To: design team
Subject: kick-off, seeding quadcopter

Farm contractors who sow rice and spread fertiliser on wet or terraced land can't take a tractor there. They buy through farm dealers and work from a pickup, one operator to a machine. We want a seeding quadcopter of the 20 kg class for them, at 4,000 a year.

**Work**
- Carry and spread up to 16 kg of dry granules from a 16 L hopper.
- Feed 4 to 12 L/min and shut off cleanly at field edges.
- From 4 m up, lay a band at least 2.5 m wide, without throwing seed on the aircraft.
- Fly at least 6 minutes starting at full load.
- Carry a peak thrust of 216 N at any rotor.
- Land fully loaded on hard ground at 0.6 m/s without damage.

**Handling**
- Packed for transport: no more than 1.5 x 1.5 m on the ground and 0.6 m high.
- No more than 36 kg empty with battery, for two people to lift.
- Battery change, refilling and removal of the seeding gear by one gloved operator, without tools.

**Environment**
Fertiliser dust, sun, rain and daily hosing. Machines do end up in paddies, so flight electronics must meet IP67.

**Must fit our existing units**
- Cell block: 13 cells, 48.1 V, 18 Ah, 152 x 89.6 x 300 mm, about 5 kg.
- Obstacle radars: 120 x 76 x 24 mm, one looking forward and one aft.
- Our liquid tank, which goes where the hopper stands. The four 1.8 L/min pumps and four 50 W atomizers that serve it stay aboard.

**Cost**
Factory cost no more than US$5,000 with one battery. Contractors break things, so the parts that hit the ground or a branch first must be cheap to replace.

Processes and suppliers are open. Please come back with a layout, the numbers behind it and a plain list of what it doesn't meet.

The designer's answer:

**What 48 kg asks of four rotors**

My mass budget is 28 kg empty, but adding up the parts and wiring comes nearer 32 kg. With 16 kg of granules I therefore size for 48 kg, or 118 N a rotor in hover.

A 1,016 mm rotor sweeps 0.81 m². Ideal hover power is 118^1.5 / √(2 × 1.2 × 0.81) = 0.92 kW, or about 1.3 kW at a figure of merit of 0.7. A 900 mm rotor would need 1.48 kW.

I choose a direct-drive outrunner of 80 x 30 mm, rated 6.5 N m at 2,200 rpm, which is 1.5 kW. Hover takes 1,300 W / 230 rad/s = 5.7 N m. The smaller rotor would leave 1% of the rated power in hand. A geared motor could be lighter, but adds a gearbox to seal and service at each arm's end. Two 6002 bearings carry each shaft. The lower one takes the thrust, and the upper one slides on a wave washer.

**Fixed arms, folding blades**

Rotor axes stand at ±597 and ±590 mm, which leaves 164 mm between the closest discs. With blades open the machine is 2.2 m across. Folding arms would need four hinges in the main load path. Folding only the blades inward along the arms leaves the pod bumpers outermost, under 1,360 mm across, so the arms stay fixed.

They are bought carbon and glass tubes of 42 x 2 mm, section modulus 2,400 mm³. On the longer rear arm the root sleeve ends 690 mm from the rotor: 216 N × 0.69 m = 149 N m, or 62 MPa. The worst section is at the 12 mm antenna holes, 548 mm in, at the top and bottom of the tube. There 118 N m gives about 80 MPa on the net section, before the stress rise at the hole's edge.

**Two plates round four arm roots**

A one-piece cast frame would need a tool over 350 mm across. Instead, two laser-cut 3.04 mm plates of 6061-T6 sit 54 mm apart, with the roots between them in eight identical die-cast brackets. Each long rear arm is also tied to the plate tips by a slit collar. The space between the plates holds the power hub.

Side plates run aft on either side of the battery and take the rear legs. 5052-H32 would bend more tightly, but yield too early in a hard landing, so they are bent in 6061-T4 to a radius of 4.6 mm and then aged to T6. Their lower flange runs 44 mm past the upper one, so the two bend reliefs don't weaken the same section.

**Blades that can be broken**

Laid-up carbon blades would be stiffer, but at eight an aircraft we need 32,000 a year, and they are the first thing to hit a branch. The cost aim settles it: moulded PA6-GF30.

I estimate a pull of 4.5 kN a blade at 3,200 rpm. The 7.94 mm bolt shank takes it in two shear planes: 4,500 / 99 = 45 MPa. The 15 mm eye in the 12 mm root sees 25 MPa of bearing pressure. The bolt clamps a steel sleeve, so tightening it doesn't pinch the blade; a wave washer sets the folding friction.

**Hopper, battery and the 600 mm limit**

The hopper stands amidships and the battery upright behind it. Laid flat under the hopper, the 102 mm deep pack would lift the 595 mm height to about 700 mm.

The hopper is rotationally moulded HDPE, 3 mm thick, a hollow shape that needs no core. Its floors fall at 33 and 36 degrees, its flanks at only 31. Arms, canopy and battery hem it in: closed by a flat top at its shoulders, about 200 x 170 mm, it would hold an estimated 13.3 L. Gaining 2.7 L by raising that top alone would take 80 mm and break the height limit. So the top stands 55 mm above the shoulders and is also wider, 250 x 210 mm: inside its walls 55 × 244 × 204 mm adds 2.7 L, and the room over the sloping shoulders 0.2 L. That makes about 16.2 L, 1% over what 16 kg needs at 1 kg/L.

**Metering and throwing the seed**

A sliding gate is simpler, but its flow changes with the grain. A fluted wheel doses by volume: π/4 × (61² − 41²), less eight vanes, × 120 mm gives 170 cm³ a turn. The gearmotor's 110 rpm through 38:48 teeth gives 87 rpm, or 14.8 L/min.

The column above the 98 x 34 mm outlet weighs about 9 N. Dragged at the vane tips that is about 0.3 N m against 1.7 N m available, so the rest is there for trapped grains. A rubber wiper closes the running gap and gives way to a grain.

A spinning disc throws all round, also at the legs. I use a 64 mm ducted fan and four ducts, the outer two leaning 24 degrees. Seed leaving these at 10 m/s travels about 1.5 m sideways while it falls 4 m, for a 3 m band.

**Current, water and hoses**

At rated power, before losses, the pack gives about 130 A, through two 25 mm² leads to the hub. Each controller draws 32 A, or 78 A for seconds. All four at peak would draw 312 A through a 200 A fuse, so peak thrust is for single rotors in gusts, not for climbing. A blown fuse would drop the aircraft, so the flight controller must cut climb to hold all four together under 200 A. No machine flies until this limit is set and tried on the ground.

Each arm carries two power leads, a screened signal cable and a 6 x 4 mm hose, gripped by a rubber seal at each end. Boards lie in gasketed rooms. The hub's room is a rubber wall in two halves, split through the middle of every arm and cable, so looms with plugs fitted can be laid in. The plates squeeze each half by 1 mm; much more would buckle so tall a wall.

**What 4,000 a year decides**

Brackets, pod shells and motor parts come four or more to an aircraft, so die casting in A380 pays for its tools, and machining is left to the threads and the seats of bearings, stator, magnets, shaft and propeller. The pod casting also cools the speed controller. Body covers are moulded in PC-ABS, with draft. Large plates stay laser-cut, which needs no tool. The skids are bent 22.2 x 1.5 mm tube in moulded sockets, with metal sleeves under the frame bolts.

**Assembly and service**

Lower plate, tail, hub and nose come first. Finished arms are then laid in their lower brackets and plugged in while the bay is open. The upper plate closes it, followed by skids and covers.

Two thumb screws and one plug free the hopper with its spreader. The lid is a bayonet. The battery slides down pointed rails until a leaf latch hooks over its cap.

**Check against the brief**

- 16 kg payload: not shown with granules of 1 kg/L, which need all but 0.2 L of the hopper's estimated room, and missed with lighter ones. Rice at 0.6 kg/L fills the hopper at 9.7 kg; 16 kg would take 27 L. Whether the buyer wants that has to be asked.
- 16 L hopper: not shown. 13.3 + 2.7 + 0.2 = 16.2 L, once the granules are levelled under the top, passes by 1% on an estimate. The volume has to be taken from the model, and the top widened if it falls short. The last seed may hang on the 31 degree flanks, which must then be steeper.
- 4 to 12 L/min: 14.8 L/min at the top by calculation. Low speed and clean shut-off to be tested.
- 2.5 m band, clear of the aircraft: to be tested.
- 6 minutes: 80% of 18 Ah at 130 A gives 6.6. Hover takes 4 × 1,300 / 48.1 = 108 A and the spreader 6 A, which leaves 16 A for losses. To be flown.
- 216 N at any rotor: to be tested, above all at the antenna holes.
- Landing at 0.6 m/s loaded: to be tested. I estimate that side plates of 5052-H32 would begin to yield at 3.3 g, just under 0.5 m/s. In 6061 aged to T6, the guaranteed 240 MPa yield against 193 gives 3.3 × 240 / 193 = 4.1 g, or 0.6 m/s. That leaves nothing in hand, so plates and sockets must pass a drop at 48 kg and 0.6 m/s before series production.
- Transport size: met, under 1,360 of 1,500 mm each way and 595 of 600 mm high.
- 36 kg empty: met, 28 kg budgeted and about 32 kg added up.
- Work without tools: provided for; to be tried in gloves.
- IP67: to be tested. I expect the hub's wall to hold about 10 kPa, barely a metre of water. A leak there would call for a thicker wall with more squeeze.
- Dust, sun and daily hosing: not shown. The lift motors are open to cooling air, so they need a trial with fertiliser and hose, and the outer plastics need UV-stable grades.
- Existing units: cells, radars, pumps and atomizers have their places. The liquid tank's fit is to be tested.
- US$5,000: not costed, nor are spare blades, bumpers and skids. Both need quotes before tools are ordered.

One more risk is blade flutter, and its margin is missed. It should lie 15% above the top speed of 3,200 rpm, at 3,680. I estimate it at 3,550, and hot, wet nylon lowers that. Stiffer, dearer carbon-filled nylon is the way out, but how thick the blades must be in it, hot and wet, has still to be worked out, and with that their pull and cost. They then need a spin test before anyone stands near.

The model that follows still has the blades in PA6-GF30, and they hold up its release for any flight.

design.py (build123d, millimetres) builds the pieces and their assembly, and ends with product, the parts list, where each made piece names the folder of its shop programs. Its other words: bodies: what moves as one, the first standing still; joins: how the copies of a body hold; joints: a tree, each at 0 in the pose drawn; stops: copies that meet at the end of a range; couples: gears, screws, belts and cables; order: each copy with the way it comes from, and how far; show: about six seconds of the product at work; limbs: a latch, tab or flap that bends as part of its piece; carries: the load of its use; yearly: how many are made in a year; spec: the ratings, loads, sizes and flows of such a product; drives: what moves each axis; tools: tool points with their payload; balances: it walks, flies, swims or balances; harnesses: wires and cables with their ends, holds and runs, cut to length. Part 1 of 5:

FILE: design.py
"""Seeding quadcopter of the 20 kg class: four folding 40 inch rotors, a seed hopper and an air-jet spreader.

The nose points to -y and the aircraft's left to +x. Plates and body skins are drawn in these stations, all other pieces about their own axes.
Every screw in a metal thread has a lock nut or thread locker, the thumb screws a locking patch.
"""

import functools
import math
from collections import defaultdict

from build123d import *


UP, DOWN, AFT, FORE, LEFT, RIGHT = (Vector(v) for v in ((0, 0, 1), (0, 0, -1), (0, 1, 0), (0, -1, 0), (1, 0, 0), (-1, 0, 0)))
SIDES = {1: "left", -1: "right"}
CUT, KEEP = Mode.SUBTRACT, Mode.INTERSECT
CLEAR = {3: 3.4, 4: 4.5, 5: 5.5}  # ISO 273 clearance holes
PILOT = 2.4  # for 2.9 mm thread-forming screws
CLINCH_HOLE = {3: 4.2, 4: 5.4, 5: 6.4}  # for self-clinching nuts and standoffs
PITCH = {3: 0.5, 4: 0.7, 5: 0.8, 6: 1, 12: 1}
WASHERS = {5: (5.3, 10, 1), 6: (6.4, 12, 1.6)}  # ISO 7089
FOAM_T, FOAM_ROOM = 3, 2  # closed-cell gaskets, free and squeezed


def both(*points):
    """The points, and their mirror images across the centre line."""
    return [(side * p[0], *p[1:]) for side in SIDES for p in points]


def whole(half):
    """A symmetric outline from its +x half."""
    return [*half, *[(-p[0], *p[1:]) for p in reversed(half)]]


def square(x, y):
    return both((x, y), (x, -y))


# Axes
ROTOR_X, ROTOR_Y, ARM_Z = 597, 590, 285
FRONT_SWEEP, REAR_SWEEP = -36, 54  # the left arms' headings, from +x
ARMS = {"front right": (-1, -1), "front left": (1, -1), "rear left": (1, 1), "rear right": (-1, 1)}  # arms 1 to 4: side, end
PROP_ANGLE = {"front right": -107, "front left": -75, "rear left": 60, "rear right": -61}

# Arms: stations are measured inward from the rotor's axis, for the front (-1) and the rear (1) pair
ARM_D, ARM_WALL, ARM_START = 42, 2, 34
ARM_END = {-1: 638, 1: 860}
BRACKET_INSET, SEAL_INSET = 40, 26  # from the tube's end
SLEEVE_D, SLEEVE_WALL, SLEEVE_L = 47.625, 2.7, 170
BRACKET_L, BRACKET_GAP, BRACKET_BOLTS = 64, 0.5, square(25, 30)
PEG_D, PEG_HOLE, BRACKET_PIPS = 4.8, 5, both((14, 0))  # pegs clock a tube in its clamps, and pips place a bracket on its plate
FASTENER_AT, FASTENER_W, FASTENER_R, FASTENER_POST, FASTENER_BORE = 714, 12.7, 28.5, 33, SLEEVE_D + 0.025
ANTENNA_AT, ANTENNA_SEAT, ANTENNA_EARS = 548, 38, [(0, 29), (0, -29)]
SEAL_L, LOOM_D, POD_SEAL_AT = 8, 12.5, 100

# Motor pod: z from the arm's axis, +x outward
POD_R, POD_WALL, POD_SHOULDER, DECK_Z, DECK_T = 57, 2.5, 21, 28, 3
BOWL_Z, BOWL_R = -48, 37
COLLAR_R, COLLAR_END, SADDLE_X = 25, -78, -38
BEZEL_W, BEZEL_Y, BEZEL_H, LENS_W, LENS_H = 54, 59, 19, 44, 28
COLLAR_EARS, BUMPER_EARS, COLLAR_EAR_H, BUMPER_EAR_H = [(-66, 28), (-66, -28)], [(61, 20), (61, -20)], 10, 17.5
BUMPER_H, BUMPER_WALL, BUMPER_NOSE, BUMPER_PANEL = 40, 2.5, 88, (22, 20, 0.8)
BUMPER_LIMITER_D = 6  # metal sleeves carry the screws' preload through the soft bumper
BUMPER_PLAN = [(30, -57), (60, -53, 25), (BUMPER_NOSE, -20, 20), (BUMPER_NOSE, 20, 20), (60, 53, 25), (30, 57)]
MOUNTS, BUSH_HOLE, BUSH_D, BUSH_L, BUSH_H, PAD_T = square(22, 22), 14, 18, 4.5, 3.1, 3  # the motor's rubber mounts
MOUNT_SLEEVE, MOUNT_WASHER = (5.3, 10, 10), (5.3, 20, 1.5)  # bore, diameter, length; the sleeve takes the screw's preload and leaves the rubber squeezed by 0.6
POD_GAP, POD_GASKET_T, GASKET_T, GASKET_ROOM = 1.6, 2, 1.5, 1.2  # the gap lets the collar squeeze the arm
O_RING_X, O_RING_CORD, O_RING_GROOVE, LENS_BITE = -74.5, 1.5, (2.1, 1.15), 0.15
PHASE_X, PHASE_WAY, PHASE_PITCH, PHASE_LEAD_D = -28, (9, 23), 7, 5.3
PHASE_LEADS = [(PHASE_X, k * PHASE_PITCH) for k in (-1, 0, 1)]
BOARD_T, ESC_Z, ESC_SCREWS = 1.6, 13, [(x, side * 38) for x in (-20, 24) for side in SIDES]
ESC_PLAN = [(x, y, r) for y, x, r in whole([(11.5, -22, 2), (11.5, -32, 1), (41, -32, 3), (49.5, -17, 3), (49.5, 17, 3), (36, 38, 3), (18, 49, 3)])]  # notched for the phase leads

# Lift motor
FOOT_Z, FOOT_T, FOOT_TOP, FOOT_BOSS_H = DECK_Z + PAD_T, 2.5, 78, 9
FOOT_VENT = [(24, -13, 2), (32, -14.5), (39, -23, 2), (46.5, -10, 6), (46.5, 10, 6), (39, 23, 2), (32, 14.5), (24, 13, 2)]  # one of four air inlets
BELL_D, BELL_Z, BELL_TOP, BELL_WEB, HUB_D, HUB_Z, HUB_TOP, HUB_BOSS_D, FACE_STOCK = 100, 35, 86, 3, 24, 76, 95, 8.6, 0.5
STATOR_D, STATOR_BORE, STATOR_Z, STATOR_H = 80, 40, 46, 30
MAGNET_RING_D, MAGNET_Z, MAGNET_TOP = 94, 45, 77
SHAFT_D, MOTOR_BEARING = 15, (15, 32, 9)  # ISO 15 size 6002
BEARING_Z, FOOT_BORE, PRELOAD_ROOM = (FOOT_Z, HUB_Z - MOTOR_BEARING[2]), 28, 1.5
FOOT_SEATS = (MOTOR_BEARING[1] - 0.02, MOTOR_BEARING[1] + 0.01)  # N7 for the lower bearing, which takes the thrust; H6 lets the upper one slide on its spring
SHAFT_END, SHAFT_HEAD_D, SHAFT_HEAD_H, GROOVE_D, GROOVE_W = 27, 18, 3, 14.3, 1.1  # DIN 471 groove
COVER_TOP, VANES, COVER_SCREWS = 94, 36, [(0, 36), (0, -36)]

# Propeller
PIVOT_R, PIVOT_D, PIVOT_SLEEVE_D, HUB_SCREWS = 40, 8, 14.8, square(10, 10)
BOLT_HEAD, BOLT_RECESS = (13, 3), (14, 3.2)
CLAMP_PLAN = whole([(16, -18, 10), (54, -13, 12), (54, 13, 12), (16, 18, 10)])
LOWER_CLAMP_T, UPPER_CLAMP_T, CLAMP_GAP, WASHER_T, WAVE_ROOM = 7.94, 4.76, 15, 1, 1
ROOT_T, ROOT_W, ROOT_L, ROOT_POINT, ROOT_EYE, ROOT_WALL, CONING = CLAMP_GAP - 2 * WASHER_T - WAVE_ROOM, 38, 30, 60, 15, 4.4, 2
BLADE_Z = HUB_TOP + LOWER_CLAMP_T + WASHER_T + ROOT_T / 2
BLADE = [(58, 15, -15, 0, 5.6), (73, 17, -19, 4, 5.8), (95, 23, -37, 13, 6.4), (130, 29, -54, 18, 6.7), (180, 31, -52, 15.5, 6.7), (260, 30, -43, 11.5, 6.4),
         (350, 27, -33, 8.5, 5.4), (440, 23, -24, 6.7, 3.7), (508, 19, -17, 5.8, 2.2)]  # radius, leading edge, trailing edge, pitch angle, thickness
FOLD = (-114, 114)  # to the spacers on either side

# Atomizer
NECK_H, NECK_TOP_D, ATOMIZER_D, ATOMIZER_H, ATOMIZER_SCREWS = 18, 54, 39, 42, [(0, 14), (0, -14)]
DISC_D, DISC_Z = 54, -118
ATOMIZER_INLET, ATOMIZER_LEAD, FEED_PIPE_D, FEED_PIPE_L = (-8, 0), (8, 0), 5, 30

# Frame
PLATE_T, SHEET_T, FRAME_GAP = 3.04, 1.9, 54
LOW_Z, HIGH_Z = ARM_Z - FRAME_GAP / 2, ARM_Z + FRAME_GAP / 2  # the plates' inner faces
BELLY_Z, TOP_Z = LOW_Z - PLATE_T, HIGH_Z + PLATE_T
PLATE_PLAN = whole([(128, -296, 20), (156, -280, 20), (176, -224, 20), (176, -180, 20), (158, -146, 20), (174, -84, 12), (170, -44, 10), (150, -16, 20), (164, 46, 10), (101, 46, 3), (101, -18, 20), (80, -44, 20)])
SIDE_X, SIDE_TAB_Y, SIDE_TAB_W, SIDE_BOLTS = 97, (-12, 44), 31, [(118, 0), (118, 32)]  # inner face of the tail's side plates
SIDE_FLANGE_END, SIDE_RELIEF_R = 88, 3.4  # the lower tab runs on as a flange past the upper one's bend relief
SIDE_PLAN = [(215, 250, 10), (262, 262, 8), (266, 278, 8), (210, 362, 10), (114, 376, 8), (108, 344, 20), (85, 321, 40), (70, 317, 4)]  # y, z
ROD_D, RODS = 9.525, [(107, 272), (107, 305)]
TAIL_Y, TAIL_PORTS, TAIL_TOP = 240, [(224, 296), (224, 316)], 340
CRADLE_Z, CRADLE_Y, CRADLE_BOLT, SHELF_BOLTS = 84, (126, 200), (138, 290), [(168, 98), (191, 98)]
GUIDE_Z, GUIDE_W, GUIDE_H, GUIDE_SCREWS, GUIDE_TIP = (125, 355), 12, 11, (140, 235), (2, 35)  # width and length of the point
TRAY_BOLTS, TRAY_FRONT = both((48, -287), (78, -284)), -446
STAY_X, STAY_W, STAY_SCREWS, STAY_KNEES = 66, 14, (-423, -289), (-416, -297)  # y on the tray and on the upper plate
HATCH_Y, HATCH_SIZE, HATCH_H, HATCH_SCREWS = -177, (128, 198), 7, [*square(58, 93), *both((70, 10), (154, 3))]
HATCH_WING = [(64, -7, 6), (107, -7, 4), (123, -31, 4), (170, -9, 6), (146, 28, 6), (64, 28, 6)]
DECK_FLUTES, FLUTE_Y, FLUTE_W, FLUTE_DEEP = (-54, -18, 18, 54), (-78, -54), 6.35, 0.8
DECK_SLOT, SIDE_SLOT = [(112, -46, 2), (142, -65, 2), (146, -58, 2), (116, -39, 2)], [(122, 257, 3), (168, 257, 3), (168, 264, 3), (122, 264, 3)]
BAY_Y, BAY_WALL, BAY_SQUEEZE = (-266, -94), 9, 1  # the sealed bay of the power hub, of 70 Shore A rubber
BAY_PLAN = whole([(46, BAY_Y[0], 6), (98.9, -193.5, 6), (115.3, -120.6, 2), (70, -87.7, 2), (58, BAY_Y[1], 8)])
THIN_PORT, HEAVY_PORT = (9, 298), (26, 281)  # x, z
BAY_PORTS = {"left lead": (1, 1, HEAVY_PORT, 8.9), "right lead": (-1, 1, HEAVY_PORT, 8.9), "battery bus": (1, 1, THIN_PORT, 2.2), "payload": (0, 1, THIN_PORT, 5.7), "tail": (-1, 1, THIN_PORT, 3.3),
             "left coax": (1, 0, HEAVY_PORT, 3.2), "right coax": (-1, 0, HEAVY_PORT, 3.2), "spray": (1, 0, THIN_PORT, 4), "flight": (-1, 0, THIN_PORT, 5.4)}  # side, front (0) or rear (1) wall, place, diameter
HOSE_WAYS, LEAD_WAY, BELLY_WAY = {-1: (52, -180), 1: (76, -178)}, (0, -69), (0, -283)
CLIP_SCREW, CLIP_REACH, CLIP_D, CRADLE_CLIP = (121.5, 16), 14, 12, (136, 175)
REST_AT, REST_SIZE, REST_SCREWS, REST_FLOOR, STUB_AT, STUB_SPIGOT = (136, -30), (26, 100), [(0, 37), (0, -37)], 3.3, (160, -53), 2.9

# Landing gear, left side
SKID_D, SKID_WALL, SKID_BEND, FOOT_R, SKID_IN = 22.225, 1.5, 45, 14, 36
SKID = [(161, -292, 196), (194, -333, 112), (234, -276, 15.05), (234, 384, 10.7), (150, 288, 202)]  # from the front socket's mouth to the rear one's
SOCKET_WALL, SOCKET_FLANGE, SOCKET_BOLT_Z, SOCKET_NECK, LIMITER_D = 3.2, 4, 16, 26, 8
FRONT_SOCKET_PAD, FRONT_SOCKET_BOLT = [(62, -252, 6), (118, -267), (126, -286, 6), (152, -284, 6), (175, -200, 6), (166, -162, 6), (106, -189, 6)], (158, -174)
REAR_SOCKET_PAD, REAR_SOCKET_BOLTS = [(198, 253, 6), (262, 262, 6), (266, 278, 6), (209, 361, 6), (190, 362, 6), (163, 304, 8)], [(202, 264), (175, 303), (199, 351)]
FOOT_Y = (-236, -114)

# Head: planes through three points of the left side
SKIN, CROWN_R, CROWN_CENTRE = 2.2, 900, (0, 21, -424)
HEAD_MIDDLE = (0, -340, 300)
CHEEK_Z, CHEEK_LINE = 244, ((167, -368), (175, -305))
HEAD = {
    "shoulder": [(112, -425, 350), (85, -256, 428), (173, -305, 351)],
    "rear shoulder": [(85, -256, 428), (124, -198, 406), (149, -234, 391)],
    "cheek": [(*CHEEK_LINE[0], CHEEK_Z), (*CHEEK_LINE[1], CHEEK_Z), (173, -305, 351)],  # upright for the mould's draft
    "rear cheek": [(175, -305, CHEEK_Z), (161, -236, CHEEK_Z), (173, -305, 351)],
}
FACE = {"front": [(74, -468, 236), (0, -468, 236), (74, -472, 324)], "quarter": [(74, -472, 324), (166, -378, 335), (74, -466, 236)]}
CHIN = {
    "floor": [(0, -440, 214), (50, -440, 214), (0, -300, 210)],
    "lip": [(0, -468, 231), (50, -468, 231), (0, -444, 214)],
    "jaw": [(74, -466, 232), (167, -372, CHEEK_Z), (62, -444, 214)],
    "jowl": [(167, -368, CHEEK_Z - 1), (175, -305, CHEEK_Z - 1), (128, -350, 212)],
}
MASK_RIM, MASK_END, MASK_BOSS, SEAM = 7, -302, 471, 0.4
RECESS, RECESS_DEPTH = [(80, 243, 4), (155, 253, 4), (155, 320, 4), (113, 334, 6), (80, 315, 4)], 16  # x, z
SLATS, SLAT_T, SLAT_H = (270, 298), 1, 3
CROWN_SEAM, CROWN_PANEL, GROOVE = ((78, -250), (111, -428)), whole([(37, -276, 2), (47, -252)]), (1.2, 0.6)
CANOPY_PLAN = whole([(200, -500), (200, -236), (149, -234), (124, -198), (85, -256)])
ARM_ARCH = [(-338, CHEEK_Z), (-305, 345, 6), (-236, 369), (-150, 369), (-150, 200), (-500, 200), (-500, CHEEK_Z)]  # y, z
CHEEK_SCREWS, MASK_SCREWS = [(-350, 278), (-346, 312)], both((67, 285))  # y, z and x, z
FAIRING = [[(124, -198, 405), (149, -234, 390), (150, -86, 334)], [(159, -235, 369), (172, -86, TOP_Z), (160, -235, TOP_Z)],
           [(149, -234, 390), (159, -235, 371), (170, -86, 322)], [(140, -84, TOP_Z), (170, -84, TOP_Z), (150, -84.4, 334)]]
FAIRING_PLAN = [(125, -197), (149.5, -233), (190, -235), (190, -70), (146, -70)]
FAIRING_ARCH, FAIRING_SCREWS = [(-240, 370), (-175, 350), (-128, TOP_Z), (-60, TOP_Z), (-60, 200), (-240, 200)], [(154, -98), (149, -122)]

HOPPER_WALL, HOPPER_MIDDLE, HOPPER_TOP, SHELF_Z, HOPPER_R, SPOUT_Y = 3, (0, -30, 420), 562, 468, 9, 18.5
HOPPER_SHOULDER, TOWER = 507, (250, 260, 25, -53)  # the raised top's width, length, corners and middle; the shelf cuts its length to 210
HOPPER_FLANK = [(54, 0, 294), (54, 50, 294), (172, 0, 364)]
HOPPER_BROW, DIMPLE = [(0, -140, HOPPER_SHOULDER), (50, -140, HOPPER_SHOULDER), (0, -252, 438)], [(-13, -205, 2), (0, -224, 2), (13, -205, 2)]
HOPPER = [
    [(0, 0, HOPPER_SHOULDER), (50, 0, HOPPER_SHOULDER), (0, 50, HOPPER_SHOULDER)],
    HOPPER_BROW,
    [(94, -140, HOPPER_SHOULDER), (104, 30, HOPPER_SHOULDER), (174, 30, 448)],
    [(179, -90, 364), (179, 100, 364), (176, 0, 436)],
    [(80, -252, 434), (126, -210, 466), (125, -210, 420)],
    [(130, -210, 466), (126, -210, 420), (177, -100, 364)],
    [(0, 101, 300), (0, 101, 460), (170, 97, 400)],
    [(0, -3, 294), (50, -3, 294), (0, -211, 429)],  # the floors fall to the spout at 33 and 36 degrees
    [(0, 40, 294), (50, 40, 294), (0, 101, 338)],
    [(82, -252, 438), (174, -92, 367), (90, -150, 350)],
    [(94, 66, 320), (94, 101, 345), (172, 101, 385)],
    HOPPER_FLANK,
]
SHELF = [(27, 575), (36, SHELF_Z, 8), (130, SHELF_Z - 3), (130, 575)]  # y, z
MOUTH_Y, MOUTH_D, MOUTH_TOP, LID_T, LID_GAP, LID_FOAM_T = -50, 128, 569, 2.7, 2.7, 4
LUG_W, LUG_OUT, LUG_Z, LUG_T, TAB_T, LID_TURN = 30, 2.5, 566.2, 2.4, 2.2, 150  # the lid's bayonet
MOUTH_BORE, LUG_LEAD = 121, (4, 1.2)  # the bore is milled
LID_Z, LID_SPIGOT_D = MOUTH_TOP + LID_GAP, MOUTH_BORE - 1
BREATHERS = both((86, 12))
HANDLE_ANGLE, HANDLE_SCREWS, HANDLE_PILOT = -34, [(-55, 0), (35, 0)], 7.8

# Spreader: y and z as on the aircraft
WHEEL_Y, WHEEL_Z, WHEEL_D, WHEEL_CORE_D, WHEEL_L, FLUTES, WHEEL_SHAFT_D, SHAFT_FLAT = 57.5, 237, 61, 41, 30, 8, 8, 3
WHEEL_BAR = (11.112, 4.2)  # diameter and flat of the shaft between its journals
MODULE, PINION_TEETH, GEAR_TEETH, GEAR_W, BACKLASH = 1.25, 38, 48, 7.94, 0.2
DRIVE_Y, DRIVE_SCREWS = WHEEL_Y - MODULE * (PINION_TEETH + GEAR_TEETH) / 2, square(9.9, 9.9)
METER_X, METER_WALL, CHAMBER_R, METER_FRONT, METER_BOTTOM, METER_TOP = 60.5, 2.8, 32, -25, 136, 292
METER_END = METER_X + METER_WALL
RELIEF_R, INLET_Z = 38.5, 274.4  # behind the wiper the wall stands a grain's length off the vanes
WIPER_Y, WIPER_Z, WIPER_T, WIPER_HEAD, WIPER_L = 49, (267.1, 283, 289), 3, 7, 120.6  # edge, end of the free lip, top
WHEEL_BEARING, WHEEL_CLIP_X = (8, 22, 7), METER_END + 7  # ISO 15 size 608
HOUSING_SEAT_D, GEAR_X, GEAR_BORE = WHEEL_BEARING[1] - 0.05, WHEEL_CLIP_X + 0.9, (WHEEL_SHAFT_D + 0.06, SHAFT_FLAT + 0.03)
METER_EARS = [(-28.5, 262), (-15.5, 284), (89.3, 268.8), (81.5, 175), (2, 135.5)]
FAN_Z, FAN_D, FAN_Y, FAN_KEY = 178, 67, (-36, 8), 5
OUTLET_Y, DUCT_PITCH, DUCT_FLANGE, DUCT_Z = 56, 30, (29.8, 48, 2.4), 141.4
DUCTS = {"Inner duct": (0.5, 7, 80), "Outer duct": (1.5, 24, 76)}  # place in pitches, lean, length
SIDE_COVER_H, SIDE_COVER_SCREWS = 28, [(26, WHEEL_Z + 27), (26, WHEEL_Z - 27)]
COVER_POST = METER_END + SIDE_COVER_H - 2
DRIVER_Y, DRIVER_SIZE, DRIVER_SCREWS, DRIVER_LIFT = 41, (76, 40), [(x, y) for x in (-16, 34) for y in (-16, 16)], 10.5
LATCH_AT, LATCH_X, LATCH_PIN = (52, 285.5), SIDE_X - 1.5, (8, 5)  # the thumb screws' shoulders are pins in the side plates

# Battery: z from the floor
BATTERY_Y, BATTERY_W, BATTERY_D, CASE_WALL, CASE_Z, CAP_H, SOCKET_H = 164, 176, 102, 2.2, (118, 420), 38, 18
CASE_PORTS, GRIP_SCREWS = square(81, 44), [(-62, 0), (62, 0)]
PLUG_OFFSET = 6  # the pack mates one way round only
PLUG, PLUG_PLAY, CELL_END, CAP_FLANGE = (70, 24), 0.7, (100, 60), 2.4  # the rails take the side load before the plug does
CAP_Z, SOCKET_TOP = CASE_Z[1] + GASKET_ROOM, CRADLE_Z + SHEET_T + SOCKET_H
CATCH_Y, CATCH_W, CATCH_T, CATCH_OPEN, CATCH_SCREWS = 223, 30, 3, 3, both((8, 331))  # the battery's latch
CELLS, CELL_PAD, BUTTON_D, BUTTON_AT = (152, 89.6), (140, 290, 3), 14, (0, 18)

# Avionics
RADAR, RADAR_SCREWS, FRONT_RADAR_Z, REAR_RADAR_Z, TAIL_LAMP_Z = (120, 76, 24), both((40, 11)), 274, 320, 271
HUB_Y, HUB_SIZE, HUB_POSTS, STANDOFF_L = -180, (80, 168), square(35, 79), 10
HUB_BOARD_Z = BELLY_Z + STANDOFF_L
MODULE_BOARD, MODULE_SCREWS, MODULE_EARS, MODULE_H, MODULE_BOARD_Z = (80, 56), square(36, 24), both((49, 0)), 11.5, 3.4
FLIGHT_AT, SPRAY_AT, RADIO_AT, RADIO_SCREWS = (0, -372), (0, -222), (96, -362), [(0, 33), (0, -33)]
DAMPERS, DAMPER_HOLE, DAMPER_H = square(50, 23), 6, 10  # the flight controller floats on these
VENT_AT, VENT_HOLE, VENT_D, VENT_T = (0, 0), 5, 10, 0.3  # lets the barometer read the open air
BELLY_UNIT_AT, BELLY_UNIT_SCREWS = (38, -324), [(0, 24), (0, -24)]
PUMP_Y, PUMP_Z, PUMP_X, PUMP_SCREWS, PUMP_BOLTS = -110, 196, {-1: 28, 1: 84}, [(-17, -17), (17, 17)], both((56, -128))

# Cable ways and pin orders
BATTERY_VOLTS, RADAR_LEAD, RADAR_WAY, LEAD_PORT_D, TRAY_WAY, FAN_WAY, COUPLING_AT = 48.1, 34, 14, 5, (0, -422), (-8, 209.5), (0, -44, 232)
TERMINALS = {4: (9, 7, 4, 1), 6: (13, 10, 5, 2)}  # press-fit, 180 and 250 A, by thread: width, height, pins a side, thickness of the ring lug
PIN_PITCH, PIN_HOLE, BRIDGE_PITCH = 2.54, 1.5, 13
SUPPLY_STUDS, PHASE_STUDS, HUB_STUDS = [(-25.5, 17.5), (-25.5, -17.5)], [(41.5, k * BRIDGE_PITCH) for k in (1, 0, -1)], both((HEAVY_PORT[0], 65))
TIE_H, TIES = 3.6, {f"{hand} lead": ((side * 82, -54, BELLY_Z), DOWN, Vector(side, 1).normalized()) for side, hand in SIDES.items()}  # place, outward, along the cable
TIES |= {f"{hand} coax": ((side * 88, -158, LOW_Z), UP, AFT) for side, hand in SIDES.items()}
TIES |= {"cradle": ((-SIDE_X, 180, 241), RIGHT, AFT), "tail beam": ((-60, TAIL_Y - 2.5, 272), FORE, LEFT)}
TIES |= {f"{hand} {name}": ((side * x, y, HIGH_Z), DOWN, along) for side, hand in SIDES.items()
         for name, x, y, along in (("stub rear", 160, -135, AFT), ("stub middle", 166, -212, AFT), ("stub front", 88, -287, LEFT))}
TIES |= {"spreader tail": ((-METER_END, 7, WHEEL_Z), RIGHT, AFT)}
POWER_NETS, CAN_NETS, PHASE_NETS = ["+48V", "GND"], ["CANH", "CANL"], ["U", "V", "W"]
NOSE_NETS, RADAR_NETS, SPRAY_NETS, PAYLOAD_NETS = ([rail, "GND", *CAN_NETS] for rail in ("+12V_NOSE", "+12V_TAIL", "SPRAY", "PAYLOAD"))
FLIGHT_NETS = [*NOSE_NETS, "+12V", "GND", "V_BUS", "TAIL_K", *(f"PWM{n}" for n in (1, 2, 3, 4))]
TAIL_NETS, LIGHT_NETS = [*RADAR_NETS, "+12V_TAIL", "TAIL_K"], ["+12V_NOSE", "LIGHT_K"]
RTK_NETS, LINK_NETS = ["+5V", "GND", "RTK_TX", "RTK_RX", "RTK_PPS"], ["+5V", "GND", "LINK_TX", "LINK_RX", "LINK_CTS", "LINK_RTS"]  # 5 V plugs fit no 12 V socket
ATOMIZER_NETS, FAN_NETS, METER_NETS = ["ATOMIZER", "GND", "SPEED"], ["PAYLOAD", "GND", "FAN"], ["M1", "M2", "+3V3", "GND", "HALL_A", "HALL_B"]


# Features


def outline(points):
    """A face through corners (x, y) or (x, y, radius)."""
    ends, edges = [], []
    for before, here, after in zip([points[-1], *points[:-1]], points, [*points[1:], points[0]]):
        corner = Vector(here[:2])
        if len(here) < 3:
            ends.append((corner, corner))
            continue
        a, b = ((Vector(p[:2]) - corner).normalized() for p in (before, after))
        half = math.acos(a.dot(b)) / 2
        reach = here[2] / math.tan(half)
        ends.append((corner + a * reach, corner + b * reach))
        edges.append(Edge.make_three_point_arc(ends[-1][0], corner + (a + b).normalized() * (here[2] / math.sin(half) - here[2]), ends[-1][1]))
    edges += [Edge.make_line(p[1], q[0]) for p, q in zip(ends, [*ends[1:], ends[0]]) if (p[1] - q[0]).length > 1e-6]
    face = Face(Wire(edges))
    return face if face.normal_at().Z > 0 else -face


def grown(points, by):
    """An outline moved outward all round."""
    return Face(outline(points).outer_wire().offset_2d(by)) if by else outline(points)


def oblong(w, h, r=0, at=(0, 0)):
    """The corners of a rectangle."""
    return [(at[0] + i * w / 2, at[1] + j * h / 2, r)[: 3 if r else 2] for i, j in ((-1, -1), (1, -1), (1, 1), (-1, 1))]


def prism(plan, z0, z1, taper=0, mode=Mode.ADD, on=Plane.XY):
    """Extrudes corners or a face from z0 to z1, narrowing by taper degrees."""
    face = plan if isinstance(plan, Face) else outline(plan)
    solid = Solid.extrude(face.moved(Pos(0, 0, z0)), (0, 0, z1 - z0))
    if taper:
        walls = [f for f in solid.faces() if abs(f.normal_at().Z) < 0.5]
        solid = solid.draft(walls, Plane.XY.offset(z0), taper if z1 > z0 else -taper)
    add(solid.moved(on.location), mode=mode)


def rod(d, z0, z1, taper=0, at=((0, 0),), mode=Mode.ADD, on=Plane.XY):
    """Round bosses of diameter d at z0, narrowing by taper degrees toward z1."""
    high = abs(z1 - z0)
    seats = [Plane((x, y, z0), x_dir=(0.8, 0.6, 0), z_dir=(0, 0, z1 - z0)) for x, y in at]
    tip = d / 2 - high * math.tan(math.radians(taper))
    add([(Solid.make_cone(d / 2, tip, high, s) if taper else Solid.make_cylinder(d / 2, high, s)).moved(on.location) for s in seats], mode=mode)


def bore(d, z0, z1, taper=0, at=((0, 0),), on=Plane.XY):
    rod(d, z0, z1, taper, at, CUT, on)


def turned(profile, mode=Mode.ADD):
    """Revolves corners (r, z) about z."""
    add(Solid.revolve(outline(profile).moved(Plane.XZ.location), 360, Axis.Z), mode=mode)


def facet(points, middle):
    """The plane through three points, facing away from middle."""
    a, b, c = map(Vector, points)
    normal = (b - a).cross(c - a)
    return Plane(a, z_dir=normal if normal.dot(a - Vector(middle)) > 0 else -normal)


def trim(facets, middle, inset=0, sides=SIDES):
    """Cuts the part back to inset inside each facet."""
    for points in facets:
        plane = facet(points, middle)
        for side in sides if abs(plane.z_dir.X) > 1e-6 else [1]:
            prism(oblong(3000, 3000), -inset, 1500, mode=CUT, on=facet([(side * x, y, z) for x, y, z in points], (side * middle[0], *middle[1:])))


def blank(plan, holes=(), windows=()):
    """A flat pattern: its outline, less holes (diameter, places) and windows."""
    with BuildSketch() as flat:
        add(outline(plan))
        for d, places in holes:
            with Locations(*[tuple(p)[:2] for p in places]):
                Circle(d / 2, mode=CUT)
        for window in windows:
            add(outline(window), mode=CUT)
    return flat.face()


BEND_K, BEND_RADIUS = 0.43, {PLATE_T: 4.6, SHEET_T: 2.5}  # the thick sheet is 6061-T4 when bent, and takes 1.5 times its thickness


def allowance(t, angle=90):
    return math.radians(abs(angle)) * (BEND_RADIUS[t] + BEND_K * t)


def setback(t):
    """From a square bend's line in the flat to the outer face of either leg."""
    return BEND_RADIUS[t] + t - allowance(t) / 2


def fold(flat, t, bends, on):
    """Adds a flat pattern as sheet, with the flange to the right of each bend line (from, to, angle) folded up, or down by a negative angle."""
    strips = []
    for a, b, angle in bends:
        a, b = Vector(a), Vector(b)
        half = (b - a).normalized().cross(UP) * allowance(t, angle) / 2
        strips.append((a - half, b - half, b + half, a + half))
    faces = flat.cut(*[Face(Wire.make_polygon(strip)) for strip in strips]).faces()
    solids = [Solid.extrude(faces.sort_by_distance((strips[0][0] + strips[0][1]) / 2)[0], UP * t)]
    for (a, b, far_b, far_a), (_, _, angle) in zip(strips, bends):
        hinge = Axis(a + UP * (t + BEND_RADIUS[t]), a - b) if angle > 0 else Axis(a + DOWN * BEND_RADIUS[t], b - a)
        solids.append(Solid.revolve(Face(Wire.make_polygon([a, b, b + UP * t, a + UP * t])), abs(angle), hinge))
        solids.append(Solid.extrude(faces.sort_by_distance((far_a + far_b) / 2)[0], UP * t).translate(a - far_a).rotate(hinge, abs(angle)))
    add([s.moved(on.location) for s in solids])


def mirrored(piece, about=Plane.YZ):
    with BuildPart() as other:
        add(piece.mirror(about))
    return other.part


def ring(bore_d, d, high):
    with BuildPart() as piece:
        rod(d, 0, high)
        bore(bore_d, 0, high)
    return piece.part


def pod_place(side, end):
    heading = REAR_SWEEP if end > 0 else FRONT_SWEEP
    return Location((side * ROTOR_X, end * ROTOR_Y, ARM_Z), (0, 0, heading if side > 0 else 180 - heading))


def spot(place, *point):
    """A point of a placed piece, on the aircraft."""
    return (place * Pos(*point)).position


def way(place, direction):
    return spot(place, *direction) - place.position


# Arms


def arm_tube(end):
    """Roll-wrapped carbon and glass tube, bought cut and drilled; it lies along x as on the pod."""
    with BuildPart() as tube:
        rod(ARM_D, -ARM_END[end], -ARM_START, on=Plane.YZ)
        bore(ARM_D - 2 * ARM_WALL, -ARM_END[end], -ARM_START, on=Plane.YZ)
        bore(PEG_HOLE, 0, ARM_D, at=[(COLLAR_EARS[0][0], 0)])
        bore(PEG_HOLE, -ARM_D, ARM_D, at=[(BRACKET_INSET - ARM_END[end], 0)])
        if end > 0:
            bore(12, -ARM_D, ARM_D, at=[(-ANTENNA_AT, 0)])  # for the antenna leads
    return tube.part


def make_front_arm_tube():
    return arm_tube(-1)


def make_rear_arm_tube():
    return arm_tube(1)


def make_root_sleeve():
    with BuildPart() as sleeve:
        rod(SLEEVE_D, 0, SLEEVE_L, on=Plane.YZ)
        bore(SLEEVE_D - 2 * SLEEVE_WALL, 0, SLEEVE_L, on=Plane.YZ)
        bore(PEG_HOLE, -SLEEVE_D, SLEEVE_D, at=[(BRACKET_INSET, 0)])
    return sleeve.part


def make_arm_bracket():
    """Half of a root clamp: a saddle on two ribs and four posts. The sleeve's axis is x."""
    top, seat = FRAME_GAP / 2, SLEEVE_D / 2
    with BuildPart() as bracket:
        for way_out in (1, -1):
            rod(SLEEVE_D + 5.6, 0, way_out * BRACKET_L / 2, on=Plane.YZ)
        prism(oblong(BRACKET_L, 80), BRACKET_GAP, top, 1.5, KEEP)
        for x, y in BRACKET_BOLTS[::2]:
            prism(oblong(4.2, 2 * y, at=(x, 0)), BRACKET_GAP, top, 1.5)
        rod(12, BRACKET_GAP, top, 1.5, BRACKET_BOLTS)
        bore(SLEEVE_D, -BRACKET_L, BRACKET_L, on=Plane.YZ)
        bore(6.6, 0, top, 1.1, BRACKET_BOLTS)
        rod(PEG_D, seat + 1, ARM_D / 2 - ARM_WALL, 1.2)  # through sleeve and tube
        rod(PEG_D, seat + 1, top + 2.5, 1.5, BRACKET_PIPS)
    return bracket.part


def fastener_section(hole=FASTENER_BORE):
    with BuildSketch() as section:
        Circle(FASTENER_R)
        add(outline([(14, -18), (FASTENER_POST - 6, -FRAME_GAP / 2, 1), (FASTENER_POST + 6, -FRAME_GAP / 2, 1), (FASTENER_POST + 6, FRAME_GAP / 2, 1), (FASTENER_POST - 6, FRAME_GAP / 2, 1), (14, 18)]))
        Circle(hole / 2, mode=CUT)
        add(outline(oblong(30, 3, at=(FASTENER_POST, 0))), mode=CUT)
    return section.face()


def make_side_fastener():
    """Slit collar that ties a rear arm to the tips of both plates."""
    with BuildPart() as collar:
        prism(fastener_section(), -FASTENER_W / 2, FASTENER_W / 2)
        bore(CLEAR[5], -FRAME_GAP, FRAME_GAP, at=[(FASTENER_POST, 0)], on=Plane.XZ)
    return collar.part


def make_loom_seal():
    """Rubber bung that closes an arm and grips its loom"""
    r, hole = ARM_D / 2 - ARM_WALL + 0.6, LOOM_D / 2
    with BuildPart() as seal:
        turned([(hole, 0), (r - 1, 0), (r, 1), (r, SEAL_L), (r - 2.5, SEAL_L), (r - 3, 3), (hole + 3, 3), (hole + 2.5, SEAL_L), (hole, SEAL_L)])
    return seal.part


def make_antenna_clamp(hole=12):
    """Half of the clamp on a rear arm; an antenna screws into its top."""
    with BuildPart() as clamp:
        rod(ARM_D + 6, -20, 20, on=Plane.YZ)
        prism(oblong(40, 80), 0.3, 30, 1, KEEP)
        rod(37, 0.3, ANTENNA_SEAT, 1.5)
        prism(oblong(14, 2 * ANTENNA_EARS[0][1] + 11, 5), 0.3, 4.3, 1)
        bore(32, 0, ANTENNA_SEAT - 2.6, 1.5)
        rod(17, ANTENNA_SEAT - 2, ANTENNA_SEAT - 10, 1)
        bore(ARM_D, -30, 30, on=Plane.YZ)
        bore(hole, ANTENNA_SEAT - 10, ANTENNA_SEAT, 1.5 * (hole < 12))  # M12 x 1 antenna stud
        bore(CLEAR[4], 0, 5, at=ANTENNA_EARS)
    return clamp.part


# Motor pod


def pod_body(up, inset=0):
    """The upper (1) or lower (-1) half of a pod, or with inset the room in it."""
    end_r, end_z = (POD_R - 6, DECK_Z) if up > 0 else (BOWL_R, -BOWL_Z)
    floor = end_z - inset * DECK_T / POD_WALL
    with BuildPart() as body:
        turned([(0, 0), (POD_R - inset, 0), (POD_R - 0.8 - inset, up * (POD_SHOULDER - inset / 2), 5 - inset), (end_r - inset / 3, up * floor, 4 - inset), (0, up * floor)])
        prism(oblong(BEZEL_W - 2 * inset, 2 * (BEZEL_Y - inset), 3.5 - inset), 0, up * (BEZEL_H - inset), 2)
    return body.part


def lens_window(up, mode=CUT, grow=0):
    w, h = LENS_W / 2 + grow, LENS_H / 2 + grow
    prism([(-w, 0), (w, 0), (w - 0.5, up * h, 2 + grow), (0.5 - w, up * h, 2 + grow)], -BEZEL_Y - 1, BEZEL_Y + 1, mode=mode, on=Plane.XZ)


def pod_joint(deep):
    """The top of the bowl's rim to that depth; it dips under each lens."""
    with BuildPart() as layer:
        prism(oblong(200, 200), 1, -deep)
        lens_window(-1, Mode.ADD, deep)
    return layer.part


def o_ring_groove(up):
    wide, deep = O_RING_GROOVE
    with BuildPart() as groove:
        rod(ARM_D + 2 * deep, O_RING_X - wide, O_RING_X + wide, on=Plane.YZ)
        prism(oblong(wide + 0.9, 2 * ARM_D, at=(O_RING_X, 0)), 0, up * COLLAR_R, 1.2, KEEP)
    return groove.part


def pod_outside(up):
    with BuildPart() as half:
        rod(2 * COLLAR_R, COLLAR_END, SADDLE_X, on=Plane.YZ)
        prism(oblong(-2 * COLLAR_END, 80), 0, up * 40, 1.5, KEEP)
        add(pod_body(up))
        prism(oblong(13, 2 * COLLAR_EARS[0][1] + 12, 5, (COLLAR_EARS[0][0], 0)), 0, up * COLLAR_EAR_H, 2)
        for x, y in BUMPER_EARS:
            prism(oblong(12, 4, at=(x - 6, y)), 0, up * (BUMPER_EAR_H - 2), 1.5)
        rod(9.5, 0, up * BUMPER_EAR_H, 1.5, BUMPER_EARS)
    return half.part


def pod_shell(up):
    """What both halves share: wall, lamp notches, and the collar and saddle that grip the arm."""
    with BuildPart() as room:
        add(pod_body(up, POD_WALL))
        prism(oblong(2.4, 2 * POD_R, at=(SADDLE_X, 0)), 0, up * 50, -1.2, CUT)
        for side in SIDES:
            prism(oblong(12, 12, at=(SADDLE_X - 6, side * 39)), 0, up * 50, -1.2, CUT)
    with BuildPart() as shell:
        add(pod_outside(up))
        add([room.part, o_ring_groove(up)], mode=CUT)
        lens_window(up)
        bore(ARM_D, COLLAR_END - 1, -ARM_START, on=Plane.YZ)
    return shell.part


def phase_way(grow=0):
    """The slot in the deck for the motor's leads."""
    return oblong(PHASE_WAY[0] + 2 * grow, PHASE_WAY[1] + 2 * grow, 4 + grow, (PHASE_X, 0))


def make_motor_base(cast=False):
    ceiling = DECK_Z - DECK_T
    with BuildPart() as base:
        add(pod_shell(1))
        rod(33, ceiling + 1, ESC_Z + GASKET_ROOM, 3)  # takes the controller's heat, and clears the shaft's end
        bore(28, DECK_Z, ESC_Z + 3.5, 3)
        rod(7.4, ceiling + 1, ESC_Z, 2.5, ESC_SCREWS)
        rod(PEG_D, ARM_D / 2 + 1, ARM_D / 2 - ARM_WALL, 3, [(COLLAR_EARS[0][0], 0)])
        rod(BUSH_D + 1.4, ceiling + 1, DECK_Z - BUSH_L, 5, MOUNTS)
        bore(BUSH_HOLE, DECK_Z - BUSH_L, DECK_Z, -1.5, MOUNTS)
        prism(phase_way(), ceiling, DECK_Z, mode=CUT)
        if cast:
            bore(3.8, 0, COLLAR_EAR_H, 2, COLLAR_EARS)
            bore(3.1, 0, 9, 1.5, BUMPER_EARS)
        else:
            bore(5, 0, COLLAR_EAR_H, at=COLLAR_EARS)
            bore(4, 0, BUMPER_EAR_H, at=BUMPER_EARS)
            bore(3, ESC_Z, ESC_Z + 7, at=ESC_SCREWS)
            bore(2.5, ESC_Z, ESC_Z + 9, at=ESC_SCREWS)
    return base.part


def make_pod_bowl():
    with BuildPart() as bowl:
        add(pod_shell(-1))
        add(pod_joint(POD_GAP), mode=CUT)
        rod(9.2, -POD_GAP, 0, 3, BUMPER_EARS)  # stops that set the gasket's squeeze
        bore(6.2, 0, -COLLAR_EAR_H, 2, COLLAR_EARS)
        bore(5.4, 0, -BUMPER_EAR_H, 1.5, BUMPER_EARS)
        prism(oblong(32, 16, 7), BOWL_Z, BOWL_Z + DECK_T, mode=CUT)  # hose and leads of the atomizer
        bore(CLEAR[3], BOWL_Z, BOWL_Z + DECK_T, at=ATOMIZER_SCREWS)
    return bowl.part


def make_pod_gasket():
    """Lies on the bowl's rim, under both lenses, and ends on the arm's O-ring"""
    with BuildPart() as gasket:
        add(pod_body(-1))
        prism(oblong(SADDLE_X - COLLAR_END, 2 * COLLAR_R - 1, at=((COLLAR_END + SADDLE_X) / 2, 0)), 0, -POD_GASKET_T)
        add(pod_joint(POD_GASKET_T), mode=KEEP)
        add(pod_body(-1, POD_WALL), mode=CUT)
        lens_window(-1, grow=-LENS_BITE)
        prism(oblong(-2 * COLLAR_END, ARM_D, at=(COLLAR_END + SADDLE_X, 0)), 1, -5, mode=CUT)
        prism(oblong(O_RING_CORD, ARM_D + 2 * O_RING_GROOVE[1], at=(O_RING_X, 0)), 1, -5, mode=CUT)
    return gasket.part


def bumper_body(inset=0):
    with BuildPart() as body:
        prism([(x - inset * (x > BUMPER_PLAN[0][0]), y - math.copysign(inset, y), *r) for x, y, *r in BUMPER_PLAN], -30, 30)
        prism(oblong(200, BUMPER_H + 0.6 - 2 * inset), BUMPER_PLAN[0][0], 100, 0.6, KEEP, Plane.YZ)
        chamfer([e for e in body.edges() if abs(e.center().Z) > 10 and e.center().X > BUMPER_PLAN[0][0] + 1], 5 - inset / 2)
    return body.part


def make_pod_bumper(drilled=True):
    with BuildPart() as bumper:
        add(bumper_body())
        add(bumper_body(BUMPER_WALL), mode=CUT)
        bore(2 * POD_R + 0.4, -30, 30)
        prism(oblong(*BUMPER_PANEL[:2], 4), BUMPER_NOSE, BUMPER_NOSE - BUMPER_PANEL[2], 20, CUT, Plane.YZ)
        if drilled:
            bore(BUMPER_LIMITER_D, -30, 0, at=BUMPER_EARS)
    return bumper.part


def make_pod_lens():
    """Lamp lens; its rim lies on z = 0 against the inside of the pod's wall."""
    w, h = LENS_W / 2 - 0.03, LENS_H / 2 - 0.03
    with BuildPart() as lens:
        prism(oblong(LENS_W + 2, LENS_H + 2, 3), 0, -1.5, 1)
        prism(whole([(w - 0.5, -h, 2), (w, 0), (w - 0.5, h, 2)]), 0, 4, 0.6)
        prism(oblong(LENS_W - 4.5, LENS_H - 3.5, 1), -1.5, 2.4, 1, CUT)
    return lens.part


def make_mount_bush():
    hole, neck, flange = MOUNT_SLEEVE[1] / 2, BUSH_HOLE / 2, BUSH_D / 2
    with BuildPart() as bush:
        turned([(hole, -BUSH_H), (flange, -BUSH_H), (flange, 0), (neck, 0), (neck, BUSH_L), (hole, BUSH_L)])
    return bush.part


PAD_PLAN = [(x, y, r) for y, x, r in whole([(13, -22, 2), (13, -31, 2), (31, -31, 8), (31, 31, 8)])]
PAD_HOLES = [(FOOT_BORE, [(0, 0)]), (MOUNT_SLEEVE[1], MOUNTS)]


def make_motor_pad():
    """Rubber between motor and pod; cooling air passes round it into the foot"""
    with BuildPart() as pad:
        extrude(blank(PAD_PLAN, PAD_HOLES), PAD_T)
    return pad.part


def make_atomizer_neck():
    """Hangs under the bowl from z = 0."""
    top, foot = NECK_TOP_D / 2, ATOMIZER_D / 2
    with BuildPart() as neck:
        turned([(0, -NECK_H), (foot, -NECK_H), (top, 0), (top - 1.3, 0), (top - 1.3, -GASKET_ROOM), (top - 3.2, -GASKET_ROOM), (foot - 1.4, 2 - NECK_H, 1), (0, 2 - NECK_H)])
        rod(7.6, 1 - NECK_H, -GASKET_ROOM, 1, ATOMIZER_SCREWS)
        bore(3.8, 0, -NECK_H, 0.6, ATOMIZER_SCREWS)
        prism(oblong(30, 14, 6), -NECK_H, 2 - NECK_H, mode=CUT)
    return neck.part


DIAPHRAGM_D, DIAPHRAGM_HOLES = NECK_TOP_D - 3.2, [(FEED_PIPE_D - 0.5, [ATOMIZER_INLET]), (3, [ATOMIZER_LEAD, *ATOMIZER_SCREWS])]


def make_neck_gasket():
    """Shuts the bowl's floor, and grips the atomizer's pipe, lead and screws"""
    with BuildPart() as gasket:
        rod(DIAPHRAGM_D, 0, GASKET_T)
        for d, places in DIAPHRAGM_HOLES:
            bore(d, 0, GASKET_T, at=places)
    return gasket.part


def make_lead_bush():
    """Shuts the pod's deck round each phase lead"""
    with BuildPart() as bush:
        prism(phase_way(1), 0, -1)
        prism(phase_way(0.4), 0, DECK_T, 5)
        bore(PHASE_LEAD_D, -1, DECK_T, at=PHASE_LEADS)
    return bush.part


def d_section(d, flat):
    with BuildSketch() as section:
        Circle(d / 2)
        add(outline(oblong(d, d, at=(flat + d / 2, 0))), mode=CUT)
    return section.face()


def make_atomizer_disc():
    with BuildPart() as disc:
        rod(DISC_D, 0, 1.8, 2)
        rod(8.4, 1, 9, 1)
        with PolarLocations(DISC_D / 2 - 7.5, 18):
            prism(oblong(13, 1.2), 1.8, 4.3, 2)  # vanes that fling the liquid out
        prism(d_section(3.94, 1.47), 0, 9, mode=CUT)
    return disc.part


# Lift motor


def make_motor_foot(cast=False):
    """Carries stator and bearings; z as on the pod. As cast it has stock and draft on its three seats."""
    r, way_r, flange = STATOR_BORE / 2 - 0.02, FOOT_BORE / 2, FOOT_Z + FOOT_T
    (low, high), stop, ledge = (d / 2 for d in FOOT_SEATS), FOOT_Z + MOTOR_BEARING[2], BEARING_Z[1] - PRELOAD_ROOM
    if cast:
        outer = [(r + 1, STATOR_Z + 0.4), (r + 0.4, FOOT_TOP)]
        inner = [(high - 0.4, FOOT_TOP), (high - 0.7, ledge + 0.4), (way_r, ledge + 0.4), (way_r + 0.5, stop - 0.4), (low - 0.7, stop - 0.4), (low - 0.4, FOOT_Z)]
    else:
        outer = [(r, STATOR_Z), (r, FOOT_TOP - 0.5), (r - 0.5, FOOT_TOP)]
        inner = [(high + 0.5, FOOT_TOP), (high, FOOT_TOP - 0.5), (high, ledge), (way_r, ledge), (way_r + 0.5, stop), (low, stop), (low, FOOT_Z + 0.5), (low + 0.5, FOOT_Z)]
    with BuildPart() as foot:
        turned([(BELL_D / 2, FOOT_Z), (BELL_D / 2 - 0.1, flange), (22, flange, 1.5), (21.6, outer[0][1]), *outer, *inner])
        rod(10.5, FOOT_Z + 1, FOOT_Z + FOOT_BOSS_H, 2, MOUNTS)
        bore(3.8 if cast else 5, FOOT_Z, FOOT_Z + FOOT_BOSS_H, 2 * cast, MOUNTS)
        with PolarLocations(0, 4):
            prism(FOOT_VENT, FOOT_Z, flange, mode=CUT)
        with PolarLocations(24, 4, 45):
            prism(oblong(8, 3.4), FOOT_Z + 1, FOOT_Z + FOOT_BOSS_H - 1, 2)
    return foot.part


def make_motor_bell(cast=False):
    """The red drum that carries the magnets and the propeller; z as on the pod."""
    r, seat, web, top = BELL_D / 2, MAGNET_RING_D / 2 + 0.03, BELL_TOP - BELL_WEB, HUB_TOP + FACE_STOCK * cast
    inner = [(seat - 1.8, MAGNET_TOP - 0.4), (seat - 1.1, MAGNET_TOP - 0.4), (seat - 0.3, BELL_Z)] if cast else [(seat - 1.8, MAGNET_TOP), (seat, MAGNET_TOP), (seat, BELL_Z + 0.5), (seat + 0.5, BELL_Z)]
    with BuildPart() as bell:
        turned([(r, BELL_Z), (r - 0.8, BELL_TOP, 1), (HUB_D / 2, BELL_TOP), (HUB_D / 2 - 0.3, top), (0, top), (0, HUB_Z), (10, HUB_Z), (HUB_D / 2, web), (seat - 2.1, web, 1.5), *inner])
        rod(HUB_BOSS_D, BELL_TOP - 1, top, 2, HUB_SCREWS)
        with PolarLocations(32, 6):
            bore(20, web, BELL_TOP)  # cooling air
        bore(SHAFT_D - 0.6 * cast, HUB_Z, top, 1.2 * cast)
        if not cast:
            bore(4, web, HUB_TOP, at=HUB_SCREWS)
            bore(3, web, BELL_TOP, at=COVER_SCREWS)
    return bell.part

def make_cooling_cover():
    """Radial fan on top of the bell, shut round the hub so that it draws through the stator; its top is z = 0."""
    deep, eye = BELL_TOP - COVER_TOP, HUB_D / 2
    with BuildPart() as cover:
        turned([(eye, -2), (BELL_D / 2 - 1.2, -2), (BELL_D / 2 - 1.2, -0.8), (BELL_D / 2 - 2.2, 0), (eye, 0)])
        bore(HUB_BOSS_D, -2, 0, at=HUB_SCREWS)
        with PolarLocations(BELL_D / 2 - 5, VANES):
            prism(oblong(7, 2.4), -2, deep, 1)
        rod(7.4, -2, deep, 1, COVER_SCREWS)
        bore(CLEAR[3], deep, 0, at=COVER_SCREWS)
    return cover.part


def motor_shaft_profile():
    """From the tip to the head: h5 bearing seats, and the p5 press seat of the bell."""
    r, tight, head = SHAFT_D / 2 - 0.002, SHAFT_D / 2 + 0.012, SHAFT_HEAD_D / 2 - 0.02
    return [(r - 0.6, SHAFT_END), (r, SHAFT_END + 0.6), (r, HUB_Z), (tight, HUB_Z + 0.5), (tight, HUB_TOP), (head, HUB_TOP), (head, HUB_TOP + SHAFT_HEAD_H)]


def make_motor_shaft():
    with BuildPart() as shaft:
        turned([(0, SHAFT_END), *motor_shaft_profile(), (0, HUB_TOP + SHAFT_HEAD_H)])
        turned(oblong(2, GROOVE_W, at=(GROOVE_D / 2 + 1, FOOT_Z - GROOVE_W / 2)), CUT)
    return shaft.part


SPACER_D, SPACER_BORE, SPACER_L = 19.05, 15.25, BEARING_Z[1] - BEARING_Z[0] - MOTOR_BEARING[2]


def make_bearing_spacer():
    """Between the inner rings."""
    return ring(SPACER_BORE, SPACER_D, SPACER_L)


# Propeller


def make_lower_clamp():
    with BuildPart() as clamp:
        extrude(blank(CLAMP_PLAN, [(SHAFT_HEAD_D, [(0, 0)]), (CLEAR[4], HUB_SCREWS), (PIVOT_D, both((PIVOT_R, 0)))]), LOWER_CLAMP_T)
        bore(BOLT_RECESS[0], 0, BOLT_RECESS[1], at=both((PIVOT_R, 0)))
    return clamp.part


def make_upper_clamp():
    with BuildPart() as clamp:
        extrude(blank(CLAMP_PLAN, [(12, [(0, 0)]), (CLEAR[4], HUB_SCREWS), (PIVOT_D, both((PIVOT_R, 0)))]), UPPER_CLAMP_T)
    return clamp.part


CLAMP_TOP = HUB_TOP + LOWER_CLAMP_T + CLAMP_GAP + UPPER_CLAMP_T
BOLT_SHANK, BOLT_THREAD, BOLT_SOCKET = 24, 11, (4, 2.4)


def make_blade_bolt():
    """Its plain shank fills the holes of both clamps, and its lock nut draws them tight on the pivot sleeve."""
    with BuildPart() as bolt:
        rod(BOLT_HEAD[0], 0, BOLT_HEAD[1])
        chamfer(bolt.edges().sort_by(Axis.Z)[-1], 1)
        rod(PIVOT_D - 0.06, 0, -BOLT_SHANK)
        rod(6, 0, -BOLT_SHANK - BOLT_THREAD)
        hex_socket(BOLT_SOCKET[0], BOLT_HEAD[1], BOLT_SOCKET[1])
    return bolt.part


def make_pivot_sleeve():
    """The blade turns on it, and the wave washer alone sets the friction"""
    return ring(PIVOT_D, PIVOT_SLEEVE_D, CLAMP_GAP)


def blade_stations(step=15):
    """Evenly spaced stations on a fair curve through the table, so that the loft doesn't bulge."""
    rates = [[(v - u) / (b[0] - a[0]) for u, v in zip(a, b)] for a, b in zip(BLADE, BLADE[1:])]
    slopes = [rates[0], *([2 * p * q / (p + q) if p * q > 0 else 0 for p, q in zip(a, b)] for a, b in zip(rates, rates[1:])), rates[-1]]
    for r in range(BLADE[0][0], BLADE[-1][0] + 1, step):
        k = max(i for i, row in enumerate(BLADE[:-1]) if row[0] <= r)
        h = BLADE[k + 1][0] - BLADE[k][0]
        t = (r - BLADE[k][0]) / h
        yield [a + (b - a) * t * t * (3 - 2 * t) + h * t * (1 - t) * (p * (1 - t) - q * t) for a, b, p, q in zip(BLADE[k], BLADE[k + 1], slopes[k], slopes[k + 1])]


def chord_point(row, y):
    """A point of a blade station's chord line, from the pivot."""
    return Vector(row[0] - PIVOT_R, y, y * math.tan(math.radians(row[3])) + (row[0] - BLADE[0][0]) * math.tan(math.radians(CONING)))


def aerofoil(row):
    """A cambered four-digit section with a trailing edge 1 mm thick."""
    _, lead, trail, angle, thick = row
    camber, points = 0.03 * (lead - trail) * min(angle / 6, 1), []
    for k in range(-8, 9):
        u = 1 - math.cos(k * math.pi / 16)
        half = 4.7 * thick * (0.2969 * u**0.5 - 0.126 * u - 0.3516 * u**2 + 0.2843 * u**3 - 0.1036 * u**4) + 0.5 * u
        points.append(chord_point(row, lead + (trail - lead) * u) + UP * (4 * camber * u * (1 - u) + math.copysign(half, k)))
    return Wire([Edge.make_spline(points, parameters=list(range(17))), Edge.make_line(points[-1], points[0])])


@functools.cache
def make_blade_ccw():
    """Its deep root runs out in a point on the aerofoil. Blades are paired by moment, and each rotor is balanced."""
    r, eye = ROOT_W / 2, ROOT_EYE / 2 + ROOT_WALL
    plan, cored = ([(-r, -r, r - 3), (ROOT_L, -r, 8), (point, 0, 5), (ROOT_L, r, 8), (-r, r, r - 3)] for point in (ROOT_POINT, ROOT_POINT + 3))
    with BuildSketch() as pockets:  # in the underside; crossed ribs keep the neck stiff in torsion
        add(grown(cored, -ROOT_WALL))
        Circle(eye, mode=CUT)
        for x, angle in ((0, 30), (0, -30), (ROOT_L - 4, 45), (ROOT_L - 4, -45)):
            with Locations((x, 0)):
                Rectangle(60, 3, angle, mode=CUT)
    with BuildPart() as blade:
        for up in (1, -1):
            prism(plan, 0, up * ROOT_T / 2, 1)
        add(Solid.make_loft([aerofoil(row) for row in blade_stations()]))
        bore(ROOT_EYE, -ROOT_T, ROOT_T)
        for pocket in pockets.faces().filter_by(lambda face: face.area > 8):
            prism(pocket, -ROOT_T / 2, ROOT_T / 2 - ROOT_WALL, 0.6, CUT)
    return blade.part


def make_blade_cw():
    return mirrored(make_blade_ccw(), Plane.XZ)


# Head


@functools.cache
def head_body(inset=0, face_inset=None, chin=True):
    """Canopy and nose as one solid, inset from the skin; face_inset sets the three front facets back further."""
    with BuildPart() as head:
        with Locations(CROWN_CENTRE):
            Sphere(CROWN_R - inset, rotation=(0, 90, 0))
        prism(oblong(400, 320, at=(0, -340)), 190, 460, mode=KEEP)
        trim([*HEAD.values(), *(CHIN.values() if chin else ())], HEAD_MIDDLE, inset)
        trim(FACE.values(), HEAD_MIDDLE, inset if face_inset is None else face_inset)
    return head.part


def cheek_seat(side, y, z):
    """The outside of the canopy's cheek at a screw."""
    cheek = facet([(side * p[0], *p[1:]) for p in HEAD["cheek"]], HEAD_MIDDLE)
    return Plane(cheek.intersect(Axis((0, y, z), LEFT)), z_dir=cheek.z_dir)


def canopy_lines():
    """The seam on each side of the crown, and the sunk panel at its rear edge."""
    with BuildPart() as lines:
        prism(CROWN_PANEL, 400, 460)
        for side in SIDES:
            prism([(side * x + edge * GROOVE[0] / 2, y) for edge in SIDES for x, y in CROWN_SEAM[::edge]], 330, 460)
        add(head_body(GROOVE[1], -5, False), mode=CUT)
    return lines.part


def make_canopy(drilled=True):
    with BuildPart() as canopy:
        add(head_body(0, MASK_RIM + SEAM, False))
        add(canopy_lines(), mode=CUT)
        add(head_body(SKIN, -5, False), mode=CUT)
        prism(CANOPY_PLAN, 200, 460, mode=KEEP)
        prism(ARM_ARCH, -200, 200, mode=CUT, on=Plane.YZ)
        for side in SIDES if drilled else ():
            for y, z in CHEEK_SCREWS:
                bore(CLEAR[4], -5, 1, on=cheek_seat(side, y, z))
    return canopy.part


def recess_body(grow=0):
    """The two hollows beside the radar, with grow their walls too."""
    with BuildPart() as hollow:
        for side in SIDES:
            prism(grown([(side * x, z, r) for x, z, r in RECESS], grow), 470, 330, 1, on=Plane.XZ)
        add(head_body(-20, RECESS_DEPTH + grow), mode=CUT)
    return hollow.part


def mask_outside():
    with BuildPart() as slats:
        for z in SLATS:
            prism(oblong(400, SLAT_T, at=(0, z)), 455, 330, -0.55, on=Plane.XZ)
        add(head_body(-20, RECESS_DEPTH - SLAT_H), mode=KEEP)
    with BuildPart() as hollows:
        add(recess_body())
        add(slats.part, mode=CUT)
    with BuildPart() as body:
        add(head_body())
        add(hollows.part, mode=CUT)
    return body.part
